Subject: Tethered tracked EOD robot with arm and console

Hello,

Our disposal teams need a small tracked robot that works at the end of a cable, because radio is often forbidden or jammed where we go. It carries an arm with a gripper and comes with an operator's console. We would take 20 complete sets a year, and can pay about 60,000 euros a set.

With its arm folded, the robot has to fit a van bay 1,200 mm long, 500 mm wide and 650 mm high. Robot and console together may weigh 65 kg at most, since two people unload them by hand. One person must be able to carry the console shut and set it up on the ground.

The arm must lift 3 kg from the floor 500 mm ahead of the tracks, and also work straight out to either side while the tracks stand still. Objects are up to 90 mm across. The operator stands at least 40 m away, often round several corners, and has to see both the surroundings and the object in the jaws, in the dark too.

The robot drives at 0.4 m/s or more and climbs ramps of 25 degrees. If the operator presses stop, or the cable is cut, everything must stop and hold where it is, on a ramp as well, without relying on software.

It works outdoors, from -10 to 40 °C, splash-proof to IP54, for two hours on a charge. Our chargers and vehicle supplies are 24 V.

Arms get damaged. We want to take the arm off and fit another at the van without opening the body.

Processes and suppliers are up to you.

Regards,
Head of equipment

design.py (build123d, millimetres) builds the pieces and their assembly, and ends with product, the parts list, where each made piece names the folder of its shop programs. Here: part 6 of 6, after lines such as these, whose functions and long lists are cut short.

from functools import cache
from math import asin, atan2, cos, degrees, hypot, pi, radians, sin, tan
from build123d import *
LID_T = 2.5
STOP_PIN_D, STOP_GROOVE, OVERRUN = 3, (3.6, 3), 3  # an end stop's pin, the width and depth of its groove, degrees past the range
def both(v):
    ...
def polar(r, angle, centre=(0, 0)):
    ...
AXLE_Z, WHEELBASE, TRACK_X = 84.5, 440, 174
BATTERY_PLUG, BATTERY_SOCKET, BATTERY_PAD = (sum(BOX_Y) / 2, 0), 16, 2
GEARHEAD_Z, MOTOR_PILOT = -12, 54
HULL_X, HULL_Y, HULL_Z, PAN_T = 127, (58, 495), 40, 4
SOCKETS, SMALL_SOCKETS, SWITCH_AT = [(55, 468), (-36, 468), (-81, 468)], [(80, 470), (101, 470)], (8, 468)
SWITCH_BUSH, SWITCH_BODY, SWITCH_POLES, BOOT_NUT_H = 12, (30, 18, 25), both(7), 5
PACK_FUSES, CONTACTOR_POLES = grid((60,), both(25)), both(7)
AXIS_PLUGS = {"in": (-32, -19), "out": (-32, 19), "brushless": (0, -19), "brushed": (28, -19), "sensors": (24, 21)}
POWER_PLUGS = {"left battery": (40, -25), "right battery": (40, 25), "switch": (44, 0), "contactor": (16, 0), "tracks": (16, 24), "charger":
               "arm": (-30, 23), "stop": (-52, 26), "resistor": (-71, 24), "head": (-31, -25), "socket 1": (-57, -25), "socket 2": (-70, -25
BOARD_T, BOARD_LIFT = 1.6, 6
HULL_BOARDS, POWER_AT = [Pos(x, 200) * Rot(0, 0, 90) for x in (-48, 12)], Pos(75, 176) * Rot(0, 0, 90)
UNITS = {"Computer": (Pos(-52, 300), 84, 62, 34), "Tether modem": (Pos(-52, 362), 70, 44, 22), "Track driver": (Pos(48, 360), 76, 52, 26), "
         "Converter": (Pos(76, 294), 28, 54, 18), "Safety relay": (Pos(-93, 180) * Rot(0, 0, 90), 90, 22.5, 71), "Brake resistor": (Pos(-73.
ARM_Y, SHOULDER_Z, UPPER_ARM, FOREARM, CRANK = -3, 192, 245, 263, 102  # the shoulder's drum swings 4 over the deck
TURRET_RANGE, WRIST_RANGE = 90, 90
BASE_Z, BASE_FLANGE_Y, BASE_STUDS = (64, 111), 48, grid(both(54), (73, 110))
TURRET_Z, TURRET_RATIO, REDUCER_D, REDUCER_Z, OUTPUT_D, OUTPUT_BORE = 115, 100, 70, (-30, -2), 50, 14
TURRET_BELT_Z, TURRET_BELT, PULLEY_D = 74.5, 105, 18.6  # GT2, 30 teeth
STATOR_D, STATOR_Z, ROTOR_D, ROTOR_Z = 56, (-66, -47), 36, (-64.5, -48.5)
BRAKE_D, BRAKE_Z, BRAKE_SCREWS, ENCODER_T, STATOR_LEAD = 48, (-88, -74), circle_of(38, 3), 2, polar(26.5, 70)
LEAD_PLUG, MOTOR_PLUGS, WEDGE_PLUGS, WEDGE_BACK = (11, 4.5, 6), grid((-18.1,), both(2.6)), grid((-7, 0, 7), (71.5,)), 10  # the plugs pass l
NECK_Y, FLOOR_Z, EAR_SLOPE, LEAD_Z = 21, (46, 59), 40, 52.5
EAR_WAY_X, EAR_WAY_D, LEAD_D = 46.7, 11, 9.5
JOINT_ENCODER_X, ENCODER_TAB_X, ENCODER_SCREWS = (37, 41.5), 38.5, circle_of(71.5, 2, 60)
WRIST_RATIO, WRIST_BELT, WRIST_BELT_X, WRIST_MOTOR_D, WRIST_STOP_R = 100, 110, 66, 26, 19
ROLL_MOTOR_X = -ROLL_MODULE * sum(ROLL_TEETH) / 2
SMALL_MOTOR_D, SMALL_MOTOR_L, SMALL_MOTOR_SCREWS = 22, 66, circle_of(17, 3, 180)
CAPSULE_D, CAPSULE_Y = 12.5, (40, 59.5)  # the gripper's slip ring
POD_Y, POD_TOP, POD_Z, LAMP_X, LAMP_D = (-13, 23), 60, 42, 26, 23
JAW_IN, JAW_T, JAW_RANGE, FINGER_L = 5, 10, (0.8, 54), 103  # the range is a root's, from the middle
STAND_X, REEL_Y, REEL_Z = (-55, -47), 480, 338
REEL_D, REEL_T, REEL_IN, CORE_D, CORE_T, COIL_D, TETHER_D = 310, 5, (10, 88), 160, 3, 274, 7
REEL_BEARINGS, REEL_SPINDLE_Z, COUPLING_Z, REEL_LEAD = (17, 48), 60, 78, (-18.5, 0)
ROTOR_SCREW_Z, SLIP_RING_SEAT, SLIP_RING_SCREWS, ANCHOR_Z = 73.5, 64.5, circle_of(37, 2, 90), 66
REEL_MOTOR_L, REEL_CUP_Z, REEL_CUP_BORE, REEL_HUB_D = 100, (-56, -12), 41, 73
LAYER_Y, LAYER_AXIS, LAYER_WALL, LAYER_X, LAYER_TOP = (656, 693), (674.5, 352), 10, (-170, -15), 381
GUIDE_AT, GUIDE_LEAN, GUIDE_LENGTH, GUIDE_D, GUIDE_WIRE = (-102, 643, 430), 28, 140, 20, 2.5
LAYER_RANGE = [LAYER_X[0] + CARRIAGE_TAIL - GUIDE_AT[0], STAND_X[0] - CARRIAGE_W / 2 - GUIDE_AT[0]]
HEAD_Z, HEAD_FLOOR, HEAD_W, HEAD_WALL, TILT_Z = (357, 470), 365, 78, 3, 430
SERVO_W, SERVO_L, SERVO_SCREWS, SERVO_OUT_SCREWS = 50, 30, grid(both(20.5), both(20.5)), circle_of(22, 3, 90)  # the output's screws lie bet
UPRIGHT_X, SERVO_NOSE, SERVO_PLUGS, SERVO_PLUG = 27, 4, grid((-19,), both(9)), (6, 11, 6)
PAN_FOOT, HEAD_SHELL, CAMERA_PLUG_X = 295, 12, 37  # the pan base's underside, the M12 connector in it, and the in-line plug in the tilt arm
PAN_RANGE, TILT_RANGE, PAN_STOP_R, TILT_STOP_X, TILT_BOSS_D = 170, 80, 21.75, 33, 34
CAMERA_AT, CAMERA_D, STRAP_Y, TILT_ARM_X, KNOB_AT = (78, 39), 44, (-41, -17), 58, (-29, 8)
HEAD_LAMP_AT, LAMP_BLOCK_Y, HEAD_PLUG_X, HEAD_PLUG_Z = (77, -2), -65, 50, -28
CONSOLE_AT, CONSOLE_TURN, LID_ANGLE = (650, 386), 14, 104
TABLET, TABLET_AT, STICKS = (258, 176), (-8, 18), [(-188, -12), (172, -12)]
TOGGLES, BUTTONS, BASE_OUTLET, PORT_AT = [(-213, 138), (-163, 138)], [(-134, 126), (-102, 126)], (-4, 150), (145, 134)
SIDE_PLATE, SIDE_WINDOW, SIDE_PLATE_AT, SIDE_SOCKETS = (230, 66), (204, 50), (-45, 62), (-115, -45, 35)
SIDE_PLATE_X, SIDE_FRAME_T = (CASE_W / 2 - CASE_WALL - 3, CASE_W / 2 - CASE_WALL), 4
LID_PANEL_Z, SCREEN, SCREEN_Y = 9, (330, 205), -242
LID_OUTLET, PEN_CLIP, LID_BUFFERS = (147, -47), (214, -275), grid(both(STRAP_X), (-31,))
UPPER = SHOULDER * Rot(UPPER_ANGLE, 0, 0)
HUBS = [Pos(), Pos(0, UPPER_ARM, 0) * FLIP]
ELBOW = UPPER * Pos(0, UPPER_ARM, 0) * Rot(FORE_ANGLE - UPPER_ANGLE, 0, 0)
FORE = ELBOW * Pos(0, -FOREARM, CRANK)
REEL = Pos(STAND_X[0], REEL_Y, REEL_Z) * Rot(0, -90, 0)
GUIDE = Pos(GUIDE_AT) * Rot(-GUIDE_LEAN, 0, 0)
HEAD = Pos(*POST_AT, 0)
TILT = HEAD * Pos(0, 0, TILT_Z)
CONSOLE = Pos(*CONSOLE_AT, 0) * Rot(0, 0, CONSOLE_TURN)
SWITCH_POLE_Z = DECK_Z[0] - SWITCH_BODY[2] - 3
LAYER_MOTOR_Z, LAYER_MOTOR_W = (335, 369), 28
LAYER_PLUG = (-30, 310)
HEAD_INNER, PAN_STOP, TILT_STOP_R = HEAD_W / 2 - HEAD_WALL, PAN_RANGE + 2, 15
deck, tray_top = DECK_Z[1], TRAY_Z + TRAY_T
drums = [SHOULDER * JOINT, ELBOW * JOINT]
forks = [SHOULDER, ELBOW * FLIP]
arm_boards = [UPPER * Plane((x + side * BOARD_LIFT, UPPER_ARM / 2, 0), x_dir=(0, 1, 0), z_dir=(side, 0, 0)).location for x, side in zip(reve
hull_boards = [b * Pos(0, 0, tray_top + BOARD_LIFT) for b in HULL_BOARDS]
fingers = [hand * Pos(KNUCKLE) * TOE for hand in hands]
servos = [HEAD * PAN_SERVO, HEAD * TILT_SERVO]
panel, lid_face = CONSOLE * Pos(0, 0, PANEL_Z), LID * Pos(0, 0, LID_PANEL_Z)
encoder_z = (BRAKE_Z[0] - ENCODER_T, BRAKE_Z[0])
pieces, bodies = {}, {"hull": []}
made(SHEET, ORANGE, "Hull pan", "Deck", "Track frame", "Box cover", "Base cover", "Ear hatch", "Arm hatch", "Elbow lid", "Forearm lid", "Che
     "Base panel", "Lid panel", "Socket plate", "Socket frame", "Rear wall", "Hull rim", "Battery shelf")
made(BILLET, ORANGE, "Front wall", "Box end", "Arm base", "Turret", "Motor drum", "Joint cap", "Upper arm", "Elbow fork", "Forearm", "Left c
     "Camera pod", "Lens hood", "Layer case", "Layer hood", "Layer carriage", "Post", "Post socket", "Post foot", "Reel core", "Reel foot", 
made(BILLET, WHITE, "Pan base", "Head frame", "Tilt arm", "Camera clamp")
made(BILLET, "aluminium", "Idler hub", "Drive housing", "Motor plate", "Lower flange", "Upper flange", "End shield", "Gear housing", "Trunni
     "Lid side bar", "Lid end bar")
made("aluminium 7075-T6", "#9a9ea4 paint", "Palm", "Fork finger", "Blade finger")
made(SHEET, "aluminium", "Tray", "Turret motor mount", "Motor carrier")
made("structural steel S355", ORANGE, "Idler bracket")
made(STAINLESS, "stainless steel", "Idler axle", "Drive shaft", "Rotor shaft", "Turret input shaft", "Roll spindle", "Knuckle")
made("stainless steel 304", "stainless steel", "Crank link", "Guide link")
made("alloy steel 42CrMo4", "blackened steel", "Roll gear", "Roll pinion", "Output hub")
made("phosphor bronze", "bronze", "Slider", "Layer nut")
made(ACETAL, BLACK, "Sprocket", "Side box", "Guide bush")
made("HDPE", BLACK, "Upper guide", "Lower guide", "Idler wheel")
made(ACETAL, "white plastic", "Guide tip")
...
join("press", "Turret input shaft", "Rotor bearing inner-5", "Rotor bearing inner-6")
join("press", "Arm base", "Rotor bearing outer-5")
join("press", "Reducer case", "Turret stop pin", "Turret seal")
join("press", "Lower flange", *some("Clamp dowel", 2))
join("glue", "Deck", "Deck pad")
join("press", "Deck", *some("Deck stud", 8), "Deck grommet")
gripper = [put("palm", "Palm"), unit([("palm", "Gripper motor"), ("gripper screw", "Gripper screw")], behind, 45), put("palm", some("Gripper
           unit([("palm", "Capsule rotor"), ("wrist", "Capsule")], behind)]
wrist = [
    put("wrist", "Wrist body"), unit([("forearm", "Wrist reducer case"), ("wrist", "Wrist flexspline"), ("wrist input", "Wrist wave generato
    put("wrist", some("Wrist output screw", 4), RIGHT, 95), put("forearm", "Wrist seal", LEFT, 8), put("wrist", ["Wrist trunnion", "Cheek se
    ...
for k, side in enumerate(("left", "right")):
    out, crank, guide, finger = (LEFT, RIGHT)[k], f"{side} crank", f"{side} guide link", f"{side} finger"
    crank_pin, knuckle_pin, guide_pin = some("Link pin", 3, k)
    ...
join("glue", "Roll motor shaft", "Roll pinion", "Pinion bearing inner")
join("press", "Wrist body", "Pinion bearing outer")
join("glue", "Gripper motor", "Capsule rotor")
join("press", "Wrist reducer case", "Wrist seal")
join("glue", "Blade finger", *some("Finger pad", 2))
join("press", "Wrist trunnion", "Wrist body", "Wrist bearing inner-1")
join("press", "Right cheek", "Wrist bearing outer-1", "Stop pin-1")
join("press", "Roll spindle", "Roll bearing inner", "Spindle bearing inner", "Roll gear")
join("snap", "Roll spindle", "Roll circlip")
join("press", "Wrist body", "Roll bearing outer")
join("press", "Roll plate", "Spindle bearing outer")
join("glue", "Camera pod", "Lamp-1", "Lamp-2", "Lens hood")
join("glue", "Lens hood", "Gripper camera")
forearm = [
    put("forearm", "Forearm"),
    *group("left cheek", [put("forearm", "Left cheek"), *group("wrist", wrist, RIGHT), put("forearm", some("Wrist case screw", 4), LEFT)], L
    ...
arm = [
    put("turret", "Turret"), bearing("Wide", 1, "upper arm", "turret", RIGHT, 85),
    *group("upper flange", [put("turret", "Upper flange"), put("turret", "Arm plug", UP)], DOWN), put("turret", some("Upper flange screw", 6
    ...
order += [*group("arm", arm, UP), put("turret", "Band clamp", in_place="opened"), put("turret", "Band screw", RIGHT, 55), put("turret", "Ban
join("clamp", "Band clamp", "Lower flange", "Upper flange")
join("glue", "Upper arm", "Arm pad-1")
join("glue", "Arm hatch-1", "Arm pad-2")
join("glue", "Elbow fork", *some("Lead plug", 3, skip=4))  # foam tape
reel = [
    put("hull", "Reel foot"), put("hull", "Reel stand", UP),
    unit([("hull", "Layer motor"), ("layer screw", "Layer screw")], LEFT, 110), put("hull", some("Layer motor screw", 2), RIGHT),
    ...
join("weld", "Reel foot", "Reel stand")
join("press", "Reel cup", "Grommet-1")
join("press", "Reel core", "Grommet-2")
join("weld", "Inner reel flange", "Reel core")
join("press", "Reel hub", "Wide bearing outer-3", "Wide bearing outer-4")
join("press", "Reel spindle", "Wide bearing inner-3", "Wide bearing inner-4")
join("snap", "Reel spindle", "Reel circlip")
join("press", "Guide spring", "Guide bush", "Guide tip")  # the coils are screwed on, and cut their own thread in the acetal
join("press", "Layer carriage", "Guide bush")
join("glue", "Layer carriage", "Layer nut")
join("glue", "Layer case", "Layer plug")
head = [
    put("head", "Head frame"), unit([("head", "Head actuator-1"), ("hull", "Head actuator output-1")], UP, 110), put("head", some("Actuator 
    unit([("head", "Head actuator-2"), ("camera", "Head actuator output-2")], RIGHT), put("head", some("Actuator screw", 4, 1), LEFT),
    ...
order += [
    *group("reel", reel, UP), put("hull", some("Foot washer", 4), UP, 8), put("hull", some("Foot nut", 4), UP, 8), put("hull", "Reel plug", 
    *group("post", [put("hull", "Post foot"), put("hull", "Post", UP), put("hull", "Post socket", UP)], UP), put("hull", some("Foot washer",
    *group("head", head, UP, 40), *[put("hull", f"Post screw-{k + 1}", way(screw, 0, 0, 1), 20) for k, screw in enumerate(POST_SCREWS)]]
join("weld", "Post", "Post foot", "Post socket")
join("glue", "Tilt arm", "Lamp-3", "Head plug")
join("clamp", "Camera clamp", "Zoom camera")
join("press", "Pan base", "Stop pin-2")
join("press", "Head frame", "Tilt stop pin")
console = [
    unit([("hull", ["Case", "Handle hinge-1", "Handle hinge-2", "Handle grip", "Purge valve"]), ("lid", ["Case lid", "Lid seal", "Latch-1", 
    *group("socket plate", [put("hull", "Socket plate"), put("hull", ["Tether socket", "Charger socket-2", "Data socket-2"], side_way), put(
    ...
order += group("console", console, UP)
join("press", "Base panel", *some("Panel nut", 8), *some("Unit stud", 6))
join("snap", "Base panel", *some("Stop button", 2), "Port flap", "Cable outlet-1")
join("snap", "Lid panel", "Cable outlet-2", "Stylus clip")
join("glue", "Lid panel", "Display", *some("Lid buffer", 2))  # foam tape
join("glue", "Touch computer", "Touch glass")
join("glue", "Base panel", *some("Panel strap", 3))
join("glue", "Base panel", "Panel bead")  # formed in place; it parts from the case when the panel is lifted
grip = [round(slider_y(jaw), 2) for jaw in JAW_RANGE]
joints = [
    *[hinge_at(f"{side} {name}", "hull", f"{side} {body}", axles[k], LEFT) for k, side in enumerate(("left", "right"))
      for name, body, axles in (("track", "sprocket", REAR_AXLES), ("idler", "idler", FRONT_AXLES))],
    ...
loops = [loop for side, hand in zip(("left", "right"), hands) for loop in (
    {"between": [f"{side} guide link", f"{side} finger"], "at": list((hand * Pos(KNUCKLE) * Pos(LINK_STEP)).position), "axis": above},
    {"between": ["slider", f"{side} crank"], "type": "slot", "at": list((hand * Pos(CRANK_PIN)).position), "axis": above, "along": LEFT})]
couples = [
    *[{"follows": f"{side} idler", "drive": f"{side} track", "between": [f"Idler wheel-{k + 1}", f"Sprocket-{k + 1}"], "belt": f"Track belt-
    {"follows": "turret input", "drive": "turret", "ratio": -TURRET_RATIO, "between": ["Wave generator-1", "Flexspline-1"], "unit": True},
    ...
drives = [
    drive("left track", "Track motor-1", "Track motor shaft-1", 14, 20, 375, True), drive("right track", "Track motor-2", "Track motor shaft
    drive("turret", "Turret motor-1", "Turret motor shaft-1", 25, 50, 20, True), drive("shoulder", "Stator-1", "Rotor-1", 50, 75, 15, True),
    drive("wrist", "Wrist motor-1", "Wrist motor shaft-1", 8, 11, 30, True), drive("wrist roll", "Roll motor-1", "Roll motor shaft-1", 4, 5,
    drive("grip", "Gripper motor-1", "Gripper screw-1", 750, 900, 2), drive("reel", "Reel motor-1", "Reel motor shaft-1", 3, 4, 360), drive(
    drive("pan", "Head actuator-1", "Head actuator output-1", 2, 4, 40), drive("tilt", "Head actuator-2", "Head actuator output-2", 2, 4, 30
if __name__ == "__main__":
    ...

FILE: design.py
    # ---- Electrics
    # Rails: 24 V 33 A at most, from the two battery packs through the 50 A main switch. Each pack has a 30 A fuse and an ideal diode: neither feeds the other or an empty bay, and either runs the robot alone.
    #   Each pole of the packs, the switch, the contactor and the track driver is a 6 mm2 core. Leads that mustn't change places have unlike plugs.
    #   24 V drives, 29 A, behind the contactor: track driver (2 x 8 A peak), arm trunk (7 A, fused 10), hull axis boards (4 A, fused 7.5), head actuators (1.5 A, fused 2).
    #     What the motors feed back (38 W down 30 degrees) goes into the brake resistor: the power board's chopper switches it in at 31 V, where it takes 200 W.
    #   24 V release, 1.5 A, fused 3 A, behind the safety relay: the contactor's coil, the track driver's safe-torque-off input and all brake coils. No motor can feed this rail.
    #   24 V logic, fused 2 A, ahead of the contactor: the axis boards' controllers and all encoders, so that a stop loses no position. Each board makes its own 5 V and 3.3 V.
    #   12 V from the converter (fused 2 A at 24 V), ahead of the contactor: computer and tether modem only.
    #   12 V 1 A, four times, each from its own regulator and resettable fuse on the power board: gripper camera with its lamps, zoom camera with its lamp, and each spare deck socket.
    #   Charging: the left deck socket has both poles on the power board's charger plug, behind a 5 A fuse and a diode to each pack; it is dead without a charger.
    # Stop: two channels, each on a pair of its own in the tether, pass both latching buttons of the console to the safety relay, which drops on a break in either or a short between them.
    #   The computer's watchdog switches the relay's supply. When the relay drops, so does the release rail: the contactor opens and all brakes set.
    #   It pulls in again only on a reset from the console, after both channels have opened and closed and the contactor's mirror contact has closed.
    # Track motors, their brakes and encoders: track driver, one 7 mm cable each.
    # Each other motor has one lead that carries its power, its brake and its encoder, to a plug that has poles for all three.
    # Axis board 1 (hull): reel and layer motors with their encoders, through the deck socket and the reel lead.
    # Axis board 2 (hull): turret motor, brake and rotor encoder.
    # Axis board 3 (left side box): shoulder motor, brake, rotor encoder and joint encoder; wrist motor with brake and encoder.
    # Axis board 4 (right side box): elbow motor, brake, rotor encoder and joint encoder; roll motor and, over the capsule slip ring, gripper motor, with their encoders.
    # Head: 24 V and 12 V from the power board, CAN and video from the computer, go up the post in two coiled leads to the M12 connector under the pan base, so head and post come off with the hull shut.
    #   From there one lead plugs into the pan actuator, and a link from that into the tilt actuator; both have their own drivers. The other passes both hollow shafts to an in-line plug in the tilt arm.
    # Two CAN buses, hull and arm, are each ended by their two axis boards. The arm's comes with the video cable, and joins the trunk in the arm's plug.
    # Current limits, set and read back by the axis boards: gripper 0.5 A (750 N on the slider, 120 N at the jaws at any opening; 0.6 A and 900 N for a second), roll 0.5 A, wrist 1 A, reel 1.6 A (the tether drags it at 4 N m), layer 0.3 A.
    # Shoulder, elbow, pan and tilt know their angles. After switching on, turret and wrist find theirs on their stop pins, gripper and layer at their ends, at low current.
    # The video cable of the gripper camera and its lamps runs through the whole arm. In the hollow shafts the leads lie as loose PTFE cores, which twist; where they pass metal they are sleeved and tied.
    # Leads are threaded with their miniature plugs on: these part behind each joint motor and in the elbow's wedge.
    # The tether carries two-wire Ethernet and the two stop channels, over the slip ring; its aramid core ends in the cord grip on the reel's hub. It is drawn stowed, with its plug left off
    # Console: 24 V 3 A from its own pack, through the toggle switches, to touch computer, display and the converter, which gives the modem 12 V; the sticks are inputs of the touch computer.
    #   Its side sockets take the tether, the charger and a spare screen; they differ in shell, key and poles.
    def along(body, frame, *points):
        return [(body, (frame * Pos(p)).position) for p in points]

    def in_hull(*points):
        return along("hull", Pos(), *points)

    def cable(d, *runs, bend=3.1, finish="black rubber"):
        """A cable past the corners of its runs, which it rounds at bend diameters' radius, or less where they lie close."""
        on_body, corners = zip(*[corner for run in runs for corner in run])
        ways = [(b - a).normalized() for a, b in zip(corners, corners[1:])]
        turns = [0, *[tan(radians(a.get_angle(b)) / 2) for a, b in zip(ways, ways[1:])], 0]
        room = [(b - a).length / (turns[k] + turns[k + 1] + 1e-6) for k, (a, b) in enumerate(zip(corners, corners[1:]))]
        through = [(on_body[0], corners[0], ways[0])]
        for k in range(1, len(ways)):
            r, before, after = min(bend * d, room[k - 1], room[k]), ways[k - 1], ways[k]
            middle = corners[k] + (after - before) * (r * turns[k] / 2 / (1 + hypot(1, turns[k]) ** -1))
            arc = [(corners[k] - before * r * turns[k], before), (middle, (before + after).normalized()), (corners[k] + after * r * turns[k], after)]
            through += [(on_body[k], *spot) for spot in arc[slice(None) if turns[k] > 0.1 else slice(1, 2)] if (spot[0] - through[-1][1]).length > 0.5]
        through = [spot for spot in through if (spot[1] - corners[-1]).length > 0.5] + [(on_body[-1], corners[-1], ways[-1])]
        return {"d": d, "finish": finish, "through": [[body, [round(v, 2) for v in at], [round(v, 3) for v in heading]] for body, at, heading in through]}

    def rise(at, level):
        return [at, (*at[:2], level)]

    def arch(a, b, level, *via, frame=Pos()):
        return along("hull", frame, *rise(a, level), *[(*p, level) for p in via], *rise(b, level)[::-1])

    PLUG_H = BOARD_T + 10

    def power_plug(name, pole=0, height=PLUG_H):
        return tuple((POWER_AT * Pos(*POWER_PLUGS[name], tray_top + BOARD_LIFT + height) * Pos(pole, 0)).position)

    def hull_plug(k, name):
        return tuple((hull_boards[k] * Pos(*AXIS_PLUGS[name], PLUG_H - 5 * (name == "sensors"))).position)

    def under_deck(at, level):
        return rise((*at, deck - 12), level)

    def arm_plug(k, name, level=27, beside=0):
        u, v = AXIS_PLUGS[name]
        return along("upper arm", arm_boards[k], *rise((u + beside, v, PLUG_H - 5 * (name == "sensors")), level - 2))

    def terminal(name, u=0, v=0):
        at, _, _, height = UNITS[name]
        return tuple((at * Pos(u, v, tray_top + height)).position)

    def from_relay(v, level, run=14):
        """Out of a terminal in the safety relay's rear end."""
        at, length, _, _ = UNITS["Safety relay"]
        return along("hull", at, (length / 2, v, level), (length / 2 + run, v, level))

    def up_post(turn):
        """Through the deck's grommet, and in two loose turns to the plug."""
        return along("hull", HEAD * Rot(0, 0, turn), (1.9, 0, 124), (1.9, 0, 156), *[(*polar(13, 60 * k + 30), 174 + 5 * k) for k in range(12)], (1.9, 0, 247), (1.9, 0, PAN_FOOT - 38))

    def in_arm(k, *points):
        """In the upper arm, from its shoulder (0) or elbow (1) hub: x across, y toward the middle, z away from that hub's hatch."""
        return along("upper arm", UPPER * HUBS[k], *points)

    def in_fork(k, *points):
        return along(("turret", "forearm")[k], forks[k], *points)

    def to_arm_socket(x):
        """From the hull up the liner of the turret's hollow shaft."""
        under, y = BASE_Z[0] + 1.8, ARM_Y - 1.15
        return in_hull((x, 128, under), (x, y, under)) + along("turret", Pos(), (x, y, TURRET_Z))

    def from_arm_plug(y):
        """Round the left ear into the shoulder's trunnion."""
        lead, x = -LEAD_Z - 0.4, EAR_WAY_X + 0.7
        return in_fork(0, (6.7, y, lead), (x, y, lead), (x, y, 0))

    def to_wedge(n, y, inner, z):
        """From the elbow's trunnion round the left ear to a plug in the wedge."""
        lead, x, (plug_x, plug_z) = -LEAD_Z - 1.1 + inner, EAR_WAY_X + 0.6 - inner, WEDGE_PLUGS[n]
        return in_fork(1, (x, y, z), (x, y, lead), (plug_x + 2, y, lead)) + along("forearm", ELBOW, (plug_x, WEDGE_BACK - LEAD_PLUG[1] / 2, plug_z - LEAD_PLUG[0] / 2))

    def from_wedge(n, x, z):
        """From that plug into the forearm."""
        (plug_x, plug_z), y = WEDGE_PLUGS[n], WEDGE_BACK - LEAD_PLUG[1] / 2
        return along("forearm", ELBOW, (plug_x, y, plug_z + LEAD_PLUG[0] / 2), (plug_x, y - 4, CRANK + z), (x, -24, CRANK + z)) + along("forearm", FORE, (x, 160, z))

    def through_cheek(z):
        return (along("forearm", FORE, (-29, 140, 2 * z), (-32, WRIST_BELT + 2, 2 * z), (-64, WRIST_BELT + 2, z), (-64, 2, z))
                + along("wrist", FORE, (-42.4, 2, 1.6 * z), (-41.5, 17, 3.2 * z), (-38.5, 30, 5 * z)))

    def to_joint_motor(k, from_board):
        """Phases, and a lead to brake and rotor encoder, through the rotor's hollow shaft to their plugs; the stator's own lead ends on the same board."""
        fork, level = ("turret", "forearm")[k], encoder_z[0] - 4.5
        return [*[cable(d, from_board(s), along("upper arm", drums[k], (1, 1.7 * s, 13 + 1.5 * s), (1, 1.7 * s, -5)), along(fork, drums[k], (1.2, 1.7 * s, level), (x + LEAD_PLUG[0] / 2, y, level)))
                  for d, s, (x, y) in zip((3.5, 3), (-1, 1), MOTOR_PLUGS)],
                cable(3.5, along(fork, drums[k], (*STATOR_LEAD, STATOR_Z[0]), (*STATOR_LEAD, encoder_z[1])))]

    def to_joint_encoder(k):
        return in_arm(k, (12, 0, 15), (30, 0, 15)) + in_fork(k, (50, 0, 15), (50, 0, 30.8), (JOINT_ENCODER_X[1], 0, 30.8))

    def to_side_socket(k, beside=0):
        return along("hull", CONSOLE, *[(x, SIDE_SOCKETS[k] + beside, SIDE_PLATE_AT[1]) for x in (190, SIDE_PLATE_X[1] - 12)])

    battery_x, (battery_y, _), motor_end, servo_back = HULL_X - 14, BATTERY_PLUG, HULL_X + GEARHEAD_Z - 93, -SERVO_L
    cables = [
        *[core for s in (-1, 1) for core in (
            cable(5, in_hull((battery_x, battery_y + 2.6 * s, AXLE_Z), (97, battery_y + 2.6 * s, AXLE_Z), (97, battery_y + 2.6 * s, 119 + 3 * s), *rise(power_plug("left battery", -3.6 * s), 119 + 3 * s)[::-1])),
            cable(5, in_hull((-battery_x, battery_y + 2.6 * s, AXLE_Z), (-90, battery_y + 2.6 * s, AXLE_Z), (-60, battery_y + 2.6 * s, 106), *rise(power_plug("right battery", 3.6 * s), 106)[::-1])),
            cable(5, in_hull(*rise(power_plug("switch", 5 * s), 111 - 3 * s), (58, 262, 111 - 3 * s), (56, 318, 111 - 3 * s), (2, 340, 111 - 3 * s), (8, 436, 111 - 3 * s),
                             *[(SWITCH_AT[0] + SWITCH_POLES[1] * s, SWITCH_AT[1] - y, SWITCH_POLE_Z) for y in (14, 6)])),
            cable(5, arch(power_plug("contactor", CONTACTOR_POLES[1] * s, BOARD_T), terminal("Contactor", 4, -12 - 5 * s), 124 - 3 * s)),
            cable(5, arch(power_plug("tracks", 3.6 * s), terminal("Track driver", -18, -12 - 3.6 * s), 124 - 3 * s, (8, 290))))],
        cable(4, arch(power_plug("converter"), terminal("Converter", 8, -18), 92, (88, 192))),
        cable(4, arch(terminal("Converter", 0, 18), terminal("Computer", 30, 18), 102, (60, 326), (10, 326))),
        cable(2.5, arch(power_plug("stop", -7.5), terminal("Computer", 20, -22), 117)),
        cable(3, from_relay(-6, 94), in_hull((-64, 239, 94), (-58, 150, 114), *rise(power_plug("stop", -2.5), 114)[::-1])),
        cable(2.5, arch(power_plug("stop", 2.5), terminal("Contactor", -8, 4), 134, (30, 200))),
        cable(2.5, arch(power_plug("stop", 7.5), terminal("Track driver", -32, -18), 131, (36, 190), (2, 280))),
        cable(3, from_relay(6, 118), in_hull(*rise(terminal("Computer", -34, -8), 118)[::-1])),
        cable(2.5, from_relay(-6, 121), in_hull(*rise(terminal("Contactor", -8, 14), 115)[::-1])),
        cable(4, from_relay(6, 110, 130), in_hull((-80, 410, 118.5), *under_deck((SOCKETS[1][0] - 4, SOCKETS[1][1] + 3), 118.5)[::-1])),
        cable(4, arch(power_plug("resistor"), terminal("Brake resistor", 16), 126, (30, 134), (-30, 134))),
        cable(4, in_hull(*under_deck(SOCKETS[0], 118.5), (60, 420, 118.5), (62, 380, 110), (68, 310, 110), *rise(power_plug("charger"), 104)[::-1])),
        cable(3, in_hull(*under_deck(SOCKETS[2], 121.5), *rise(terminal("Computer", -29, 22), 125)[::-1])),
        *[cable(3, in_hull(*under_deck(at, 120), (106, 400, 118 - 4 * k), (106 + 4 * k, 270, 110 - 4 * k), (108 + 6 * k, 180 - 70 * k, 104 - 4 * k), *rise(power_plug(f"socket {k + 1}", height=BOARD_T + 8), 104 - 20 * k)[::-1])) for k, at in enumerate(SMALL_SOCKETS)],
        cable(4, arch(terminal("Computer", -10, 20), terminal("Tether modem", -10, -8), 103)),
        cable(4, in_hull(*rise(terminal("Tether modem", 20, 8), 100), (-31, 420, 118), *under_deck((SOCKETS[1][0] + 4, SOCKETS[1][1]), 118)[::-1])),
        cable(3, arch(terminal("Computer", 15, 24), terminal("Track driver", -28, 0), 99)),
        *[cable(7, in_hull(*rise(terminal("Track driver", u, 14), 129), (s * motor_end, WHEELBASE - 4, 129), (s * motor_end, WHEELBASE - 2, AXLE_Z + 22))) for s, u in ((1, 25), (-1, 0))],
        cable(4, arch(power_plug("hull axes"), hull_plug(1, "in"), 92)),
        cable(4, arch(hull_plug(1, "out"), hull_plug(0, "in"), 92)),
        cable(3, arch(hull_plug(0, "out"), terminal("Computer", -22, -20), 114)),
        cable(5, in_hull(*rise(hull_plug(1, "brushless"), 104), (10, ARM_Y + TURRET_BELT + 20, 104))),
        cable(5, in_hull(*rise(hull_plug(0, "brushed"), 112), (-20, 300, 112), (-44, 400, 112), (-44, 422, 118), *under_deck((SOCKETS[1][0] - 2, SOCKETS[1][1] - 3), 118)[::-1])),

        cable(3.5, in_hull(*rise(power_plug("arm"), 104), (32, 158, 96)), to_arm_socket(1.76)),
        cable(3.5, in_hull(*rise(terminal("Computer", 10, -20), 100), (-39, 222, 99), (-8, 160, 103)), to_arm_socket(-1.76)),
        cable(4, from_arm_plug(2.1), in_arm(0, (12.5, 2.1, -7), (11.5, 56, -9), (28, 70, -14)), arm_plug(0, "in", 30)[::-1]),
        cable(3.5, from_arm_plug(-2.1), in_arm(0, (12.5, -2.1, 7), (12.5, 56, 6), (42, 76, 4)), in_arm(1, (42, 80, -8), (12.5, 56, -6), (12.5, 0, -8)), to_wedge(0, 0, 3.1, -6)),
        cable(3.5, from_wedge(0, -3, 2), through_cheek(2.4), along("wrist", FORE, (-32, 46, 15), (0, 44, 14.5), (0, 19, 14.5), (0, 19, POD_Z), (0, POD_Y[0] + 13, POD_Z))),
        cable(4, arm_plug(0, "out"), in_arm(0, (26, 60.5, 0), (-42, 60.5, 0)), arm_plug(1, "in")[::-1]),
        *to_joint_motor(0, lambda s: arm_plug(0, "brushless", 38 + 2 * s, 2 * s) + in_arm(0, (38 + 2 * s, 78, -26), (6, 54, -17 + 2.5 * s), (6.5, 24, -1 + 2.5 * s))),
        *to_joint_motor(1, lambda s: arm_plug(1, "brushless", 30 + 2 * s, -2 * s) + in_arm(1, (-47 - 2 * s, 60.5, 2 * s - 4), (6.5, 60.5, 2 * s - 4), (6.5, 24, 2 * s - 1))),
        cable(2.5, arm_plug(0, "sensors", 20), in_arm(0, (19, 72, 14), (8, 54, 11), (9, 24, 11)), to_joint_encoder(0)),
        cable(2.5, arm_plug(1, "sensors", 20), in_arm(1, (-35, 60.5, 9), (9, 60.5, 9), (9, 24, 11)), to_joint_encoder(1)),
        cable(3.5, arm_plug(0, "brushed", 29), in_arm(1, (30, 70, 8), (12, 56, 4), (12.5, 1.8, 3)), to_wedge(1, 1.8, 0, 0)),
        cable(3.5, from_wedge(1, 3, 2), along("forearm", FORE, (-14, WRIST_BELT + WRIST_MOTOR_D / 2, 0))),
        cable(3.5, arm_plug(1, "brushed", 38), in_arm(1, (-54, 60.5, -13), (8, 60.5, -13), (8, 26, -11), (12, -1.8, -3)), to_wedge(2, -1.8, 0, 0)),
        cable(3.5, from_wedge(2, 0, -2.5), through_cheek(-2.4), along("wrist", FORE, (-36, 50, -16), (-32, 56, -10.5))),
        cable(2.5, along("wrist", FORE, (ROLL_MOTOR_X + SMALL_MOTOR_D / 2, CAPSULE_Y[1] - 3.5, 0), (-9, CAPSULE_Y[1] - 3.5, 0))),
        *[cable(3, along("wrist", FORE, (s * 3.5, POD_Y[0] + 13, POD_Z), (s * 3.5, 10, POD_Z), (s * LAMP_X, 10, POD_Z), (s * LAMP_X, POD_Y[0] + 14, POD_Z))) for s in (-1, 1)],

        cable(3.5, in_hull(*rise(power_plug("head"), 130), (90, 190, 130), (90, 300, 130)), up_post(-90)),
        cable(3.5, in_hull(*rise(terminal("Computer", 36, 0), 134), (50, 340, 134)), up_post(90)),
        cable(3, along("hull", HEAD, (0.5, -2.2, PAN_FOOT + 7), (0.5, -2.2, HEAD_FLOOR)), along("head", servos[0], (0.5, 2.2, servo_back - 4), (SERVO_PLUGS[1][0] + SERVO_PLUG[0] / 2, SERVO_PLUGS[1][1], servo_back - 4))),
        cable(3, along("head", servos[0], (*SERVO_PLUGS[0], servo_back - SERVO_PLUG[2])), along("head", servos[1], *rise((*SERVO_PLUGS[1], servo_back - SERVO_PLUG[2]), servo_back - 17)[::-1])),
        cable(4, along("hull", HEAD, (1, 1.5, PAN_FOOT + 7), (1.5, 1.5, HEAD_FLOOR)), along("head", HEAD, (1.5, 1.5, HEAD_FLOOR + SERVO_L + 3), (-26, 0, 406), (-26, 0, TILT_Z), (0, 0, TILT_Z)),
              along("camera", TILT, (CAMERA_PLUG_X - LEAD_PLUG[0] / 2, 0, 0))),
        cable(3, along("camera", TILT, (CAMERA_PLUG_X + LEAD_PLUG[0] / 2, 0, 0), (HEAD_PLUG_X - 4, 0, 0))),
        cable(6, along("camera", TILT, (CAMERA_AT[0], 86, CAMERA_AT[1]), (CAMERA_AT[0] - 16, 140, CAMERA_AT[1] - 2), (50, 132, -24), (HEAD_PLUG_X, 60, HEAD_PLUG_Z - 2), (HEAD_PLUG_X, 22, HEAD_PLUG_Z)), bend=5.5),
        cable(3, along("camera", TILT, (HEAD_LAMP_AT[0], LAMP_BLOCK_Y + 14, HEAD_LAMP_AT[1] - 5), (HEAD_LAMP_AT[0], -10, HEAD_LAMP_AT[1] - 5), (72, 22, 12), (68, 48, 0), (60, 44, HEAD_PLUG_Z + 2),
                       (HEAD_PLUG_X + 3, 22, HEAD_PLUG_Z)), bend=4),

        cable(7, in_hull((*SOCKETS[1], deck + 40), (*SOCKETS[1], 215), (-30, 492, 248), (-28, 452, 292), (-26, 392, 332), (16, 420, 346)), along("hull", REEL, (0, 0, REEL_CUP_Z[0] - 34), (0, 0, REEL_SPINDLE_Z - 6 - REEL_MOTOR_L))),
        cable(3.5, along("hull", REEL, (*REEL_LEAD, REEL_CUP_Z[0] + 6), (*REEL_LEAD, REEL_SPINDLE_Z))),
        cable(4, in_hull((LAYER_PLUG[0], LAYER_Y[0] - 42, LAYER_PLUG[1]), (LAYER_PLUG[0], 570, LAYER_PLUG[1]), (-38, 500, 262), (-33, SOCKETS[1][1] + 4, 215), (-33, SOCKETS[1][1] + 4, deck + 40)), bend=8),
        cable(3, in_hull((LAYER_PLUG[0], LAYER_Y[0] + 8, LAYER_PLUG[1]), (LAYER_PLUG[0], LAYER_AXIS[0], LAYER_PLUG[1]), (LAYER_PLUG[0], LAYER_AXIS[0], LAYER_MOTOR_Z[0]))),
        cable(2.5, along("reel", REEL, (0, 8.8, ROTOR_SCREW_Z + 0.5), (0, 23, ROTOR_SCREW_Z + 0.5), (0, REEL_HUB_D / 2 - 6, ANCHOR_Z + 1.5))),
        cable(TETHER_D, along("reel", REEL, (0, REEL_HUB_D / 2 - 6, ANCHOR_Z), (0, CORE_D / 2, ANCHOR_Z)), finish="#8d9599 rubber"),
        cable(4.5, in_hull((GUIDE_AT[0], REEL_Y + COIL_D / 2 + 1, REEL_Z + 15)), along("carriage", GUIDE, (0, 0, -42), (0, 0, GUIDE_LENGTH + 16)),
              along("carriage", Pos(GUIDE_AT[0], 0, 0), (0, 742, 555), (0, 750, 500), (0, 746, 335)), in_hull((GUIDE_AT[0], LAYER_Y[1], 328)), finish="#6a7074 rubber"),

        cable(6, along("hull", panel, (BASE_OUTLET[0] + 18, BASE_OUTLET[1], 6), (80, BASE_OUTLET[1], 6), (188, 170, 44)),
              along("lid", lid_face, (LID_OUTLET[0] + 46, LID_OUTLET[1], -6), (LID_OUTLET[0] + 18, LID_OUTLET[1], -6))),
        cable(5, along("lid", lid_face, (*LID_OUTLET, LID_T + 3), (*LID_OUTLET, 28), (LID_OUTLET[0], SCREEN_Y + SCREEN[1] / 2 + 30, 12), (LID_OUTLET[0], SCREEN_Y + SCREEN[1] / 2 + 11, 10))),
        *[cable(d, arch(a, b, level, frame=panel)) for d, a, b, level in (
            (5, (*BASE_OUTLET, -LID_T - 3), (BASE_OUTLET[0], 80, -38), -58),
            *[(3, (*at, -30), (at[0] / 2, at[1], -38), -50) for at in STICKS],
            (3, (*BUTTONS[0], -18), (*BUTTONS[1], -18), -32), (3, (*TOGGLES[1], -LID_T - 14), (178, -105, -LID_T - 18), -76), (3, (178, -140, -LID_T - 18), (115, -140, -LID_T - 22), -40),
            (4, (-150, -125, -LID_T - 66), (*TOGGLES[0], -LID_T - 14), -84), (4, (*TOGGLES[0], -LID_T - 14), (*TOGGLES[1], -LID_T - 14), -32), (4, (*TOGGLES[1], -LID_T - 14), (-110, 40, -38), -62),
            (4, (*PORT_AT, -24), (90, 80, -38), -54), (4, (80, -40, -38), (80, -125, -LID_T - 22), -54))],
        cable(4, along("hull", panel, (-40, -125, -LID_T - 66)), along("hull", CONSOLE, (-40, -125, 30), (130, SIDE_SOCKETS[1], 30)), to_side_socket(1)),
        cable(4, along("hull", panel, (95, SIDE_SOCKETS[2], -38)), along("hull", CONSOLE, (95, SIDE_SOCKETS[2], SIDE_PLATE_AT[1])), to_side_socket(2)),
        cable(4, along("hull", panel, (115, -125, -LID_T - 22)), along("hull", CONSOLE, (115, -125, SIDE_PLATE_AT[1])), to_side_socket(0, -2.5)),
        cable(3, along("hull", panel, (BUTTONS[1][0] + 3, BUTTONS[1][1], -18), (BUTTONS[1][0] + 3, BUTTONS[1][1], -68), (150, -100, -68)), to_side_socket(0, 2.5))]

    product = {
        "name": "Tethered tracked EOD robot with arm, cable reel and console",
        "yearly": 20,
        "pieces": pieces, "bodies": bodies, "joins": joins, "joints": joints, "loops": loops, "couples": couples, "drives": drives, "cables": cables, "order": order,
        "stops": [{"joint": "lid", "at": 0, "between": ["Case lid-1", "Case-1"]}, {"joint": "lid", "at": LID_ANGLE, "between": ["Case lid-1", "Case-1"]},
                  *[{"joint": "layer", "at": end, "between": ["Layer carriage-1", stop]} for end, stop in zip(LAYER_RANGE, ("Layer hood-1", "Reel stand-1"))],
                  *[{"joint": joint, "at": end, "between": [groove, pin]} for joint, swing, groove, pin in (
                      ("turret", TURRET_RANGE + OVERRUN, "Lower flange-1", "Turret stop pin-1"), ("wrist", WRIST_RANGE + OVERRUN, "Wrist body-1", "Stop pin-1"),
                      ("pan", PAN_STOP, "Head frame-1", "Stop pin-2"), ("tilt", TILT_RANGE + OVERRUN, "Tilt arm-1", "Tilt stop pin-1")) for end in both(swing)]],
        "tools": [{"on": "Fork finger-1", "at": list((fingers[0] * Pos(-JAW_IN, -71, 23)).position), "payload_kg": 3}],
        "beside": ["Case-1"],
        "show": [
            {"move": {"left track": 240, "right track": 240, "reel": 140, "layer": 20, "pan": -35, "tilt": -15, "shoulder": 30, "elbow": 45}, "seconds": 1.2},
            {"move": {"turret": 20, "shoulder": 88, "elbow": 78, "wrist": 25, "grip": grip[1], "pan": -10, "tilt": -30}, "seconds": 1.4},
            {"move": {"grip": 0}, "seconds": 0.5},
            {"move": {"shoulder": 40, "elbow": 80, "wrist": -25, "wrist roll": 90, "turret": -50, "pan": -55, "tilt": 10}, "seconds": 1.5},
            {"move": {"shoulder": 0, "elbow": 0, "wrist": 0, "wrist roll": 0, "turret": 0, "pan": 0, "tilt": 0, "left track": 0, "right track": 0, "reel": 0, "layer": 0}, "seconds": 1.4},
        ],
        # The mass is an estimate: vehicle 40 kg, console 11 kg.
        "spec": {"grams": 51000, "volts": 24, "watts": 160, "run_hours": 2, "ip": 54, "use": "vehicle, outdoor", "celsius": [-10, 40]},
    }
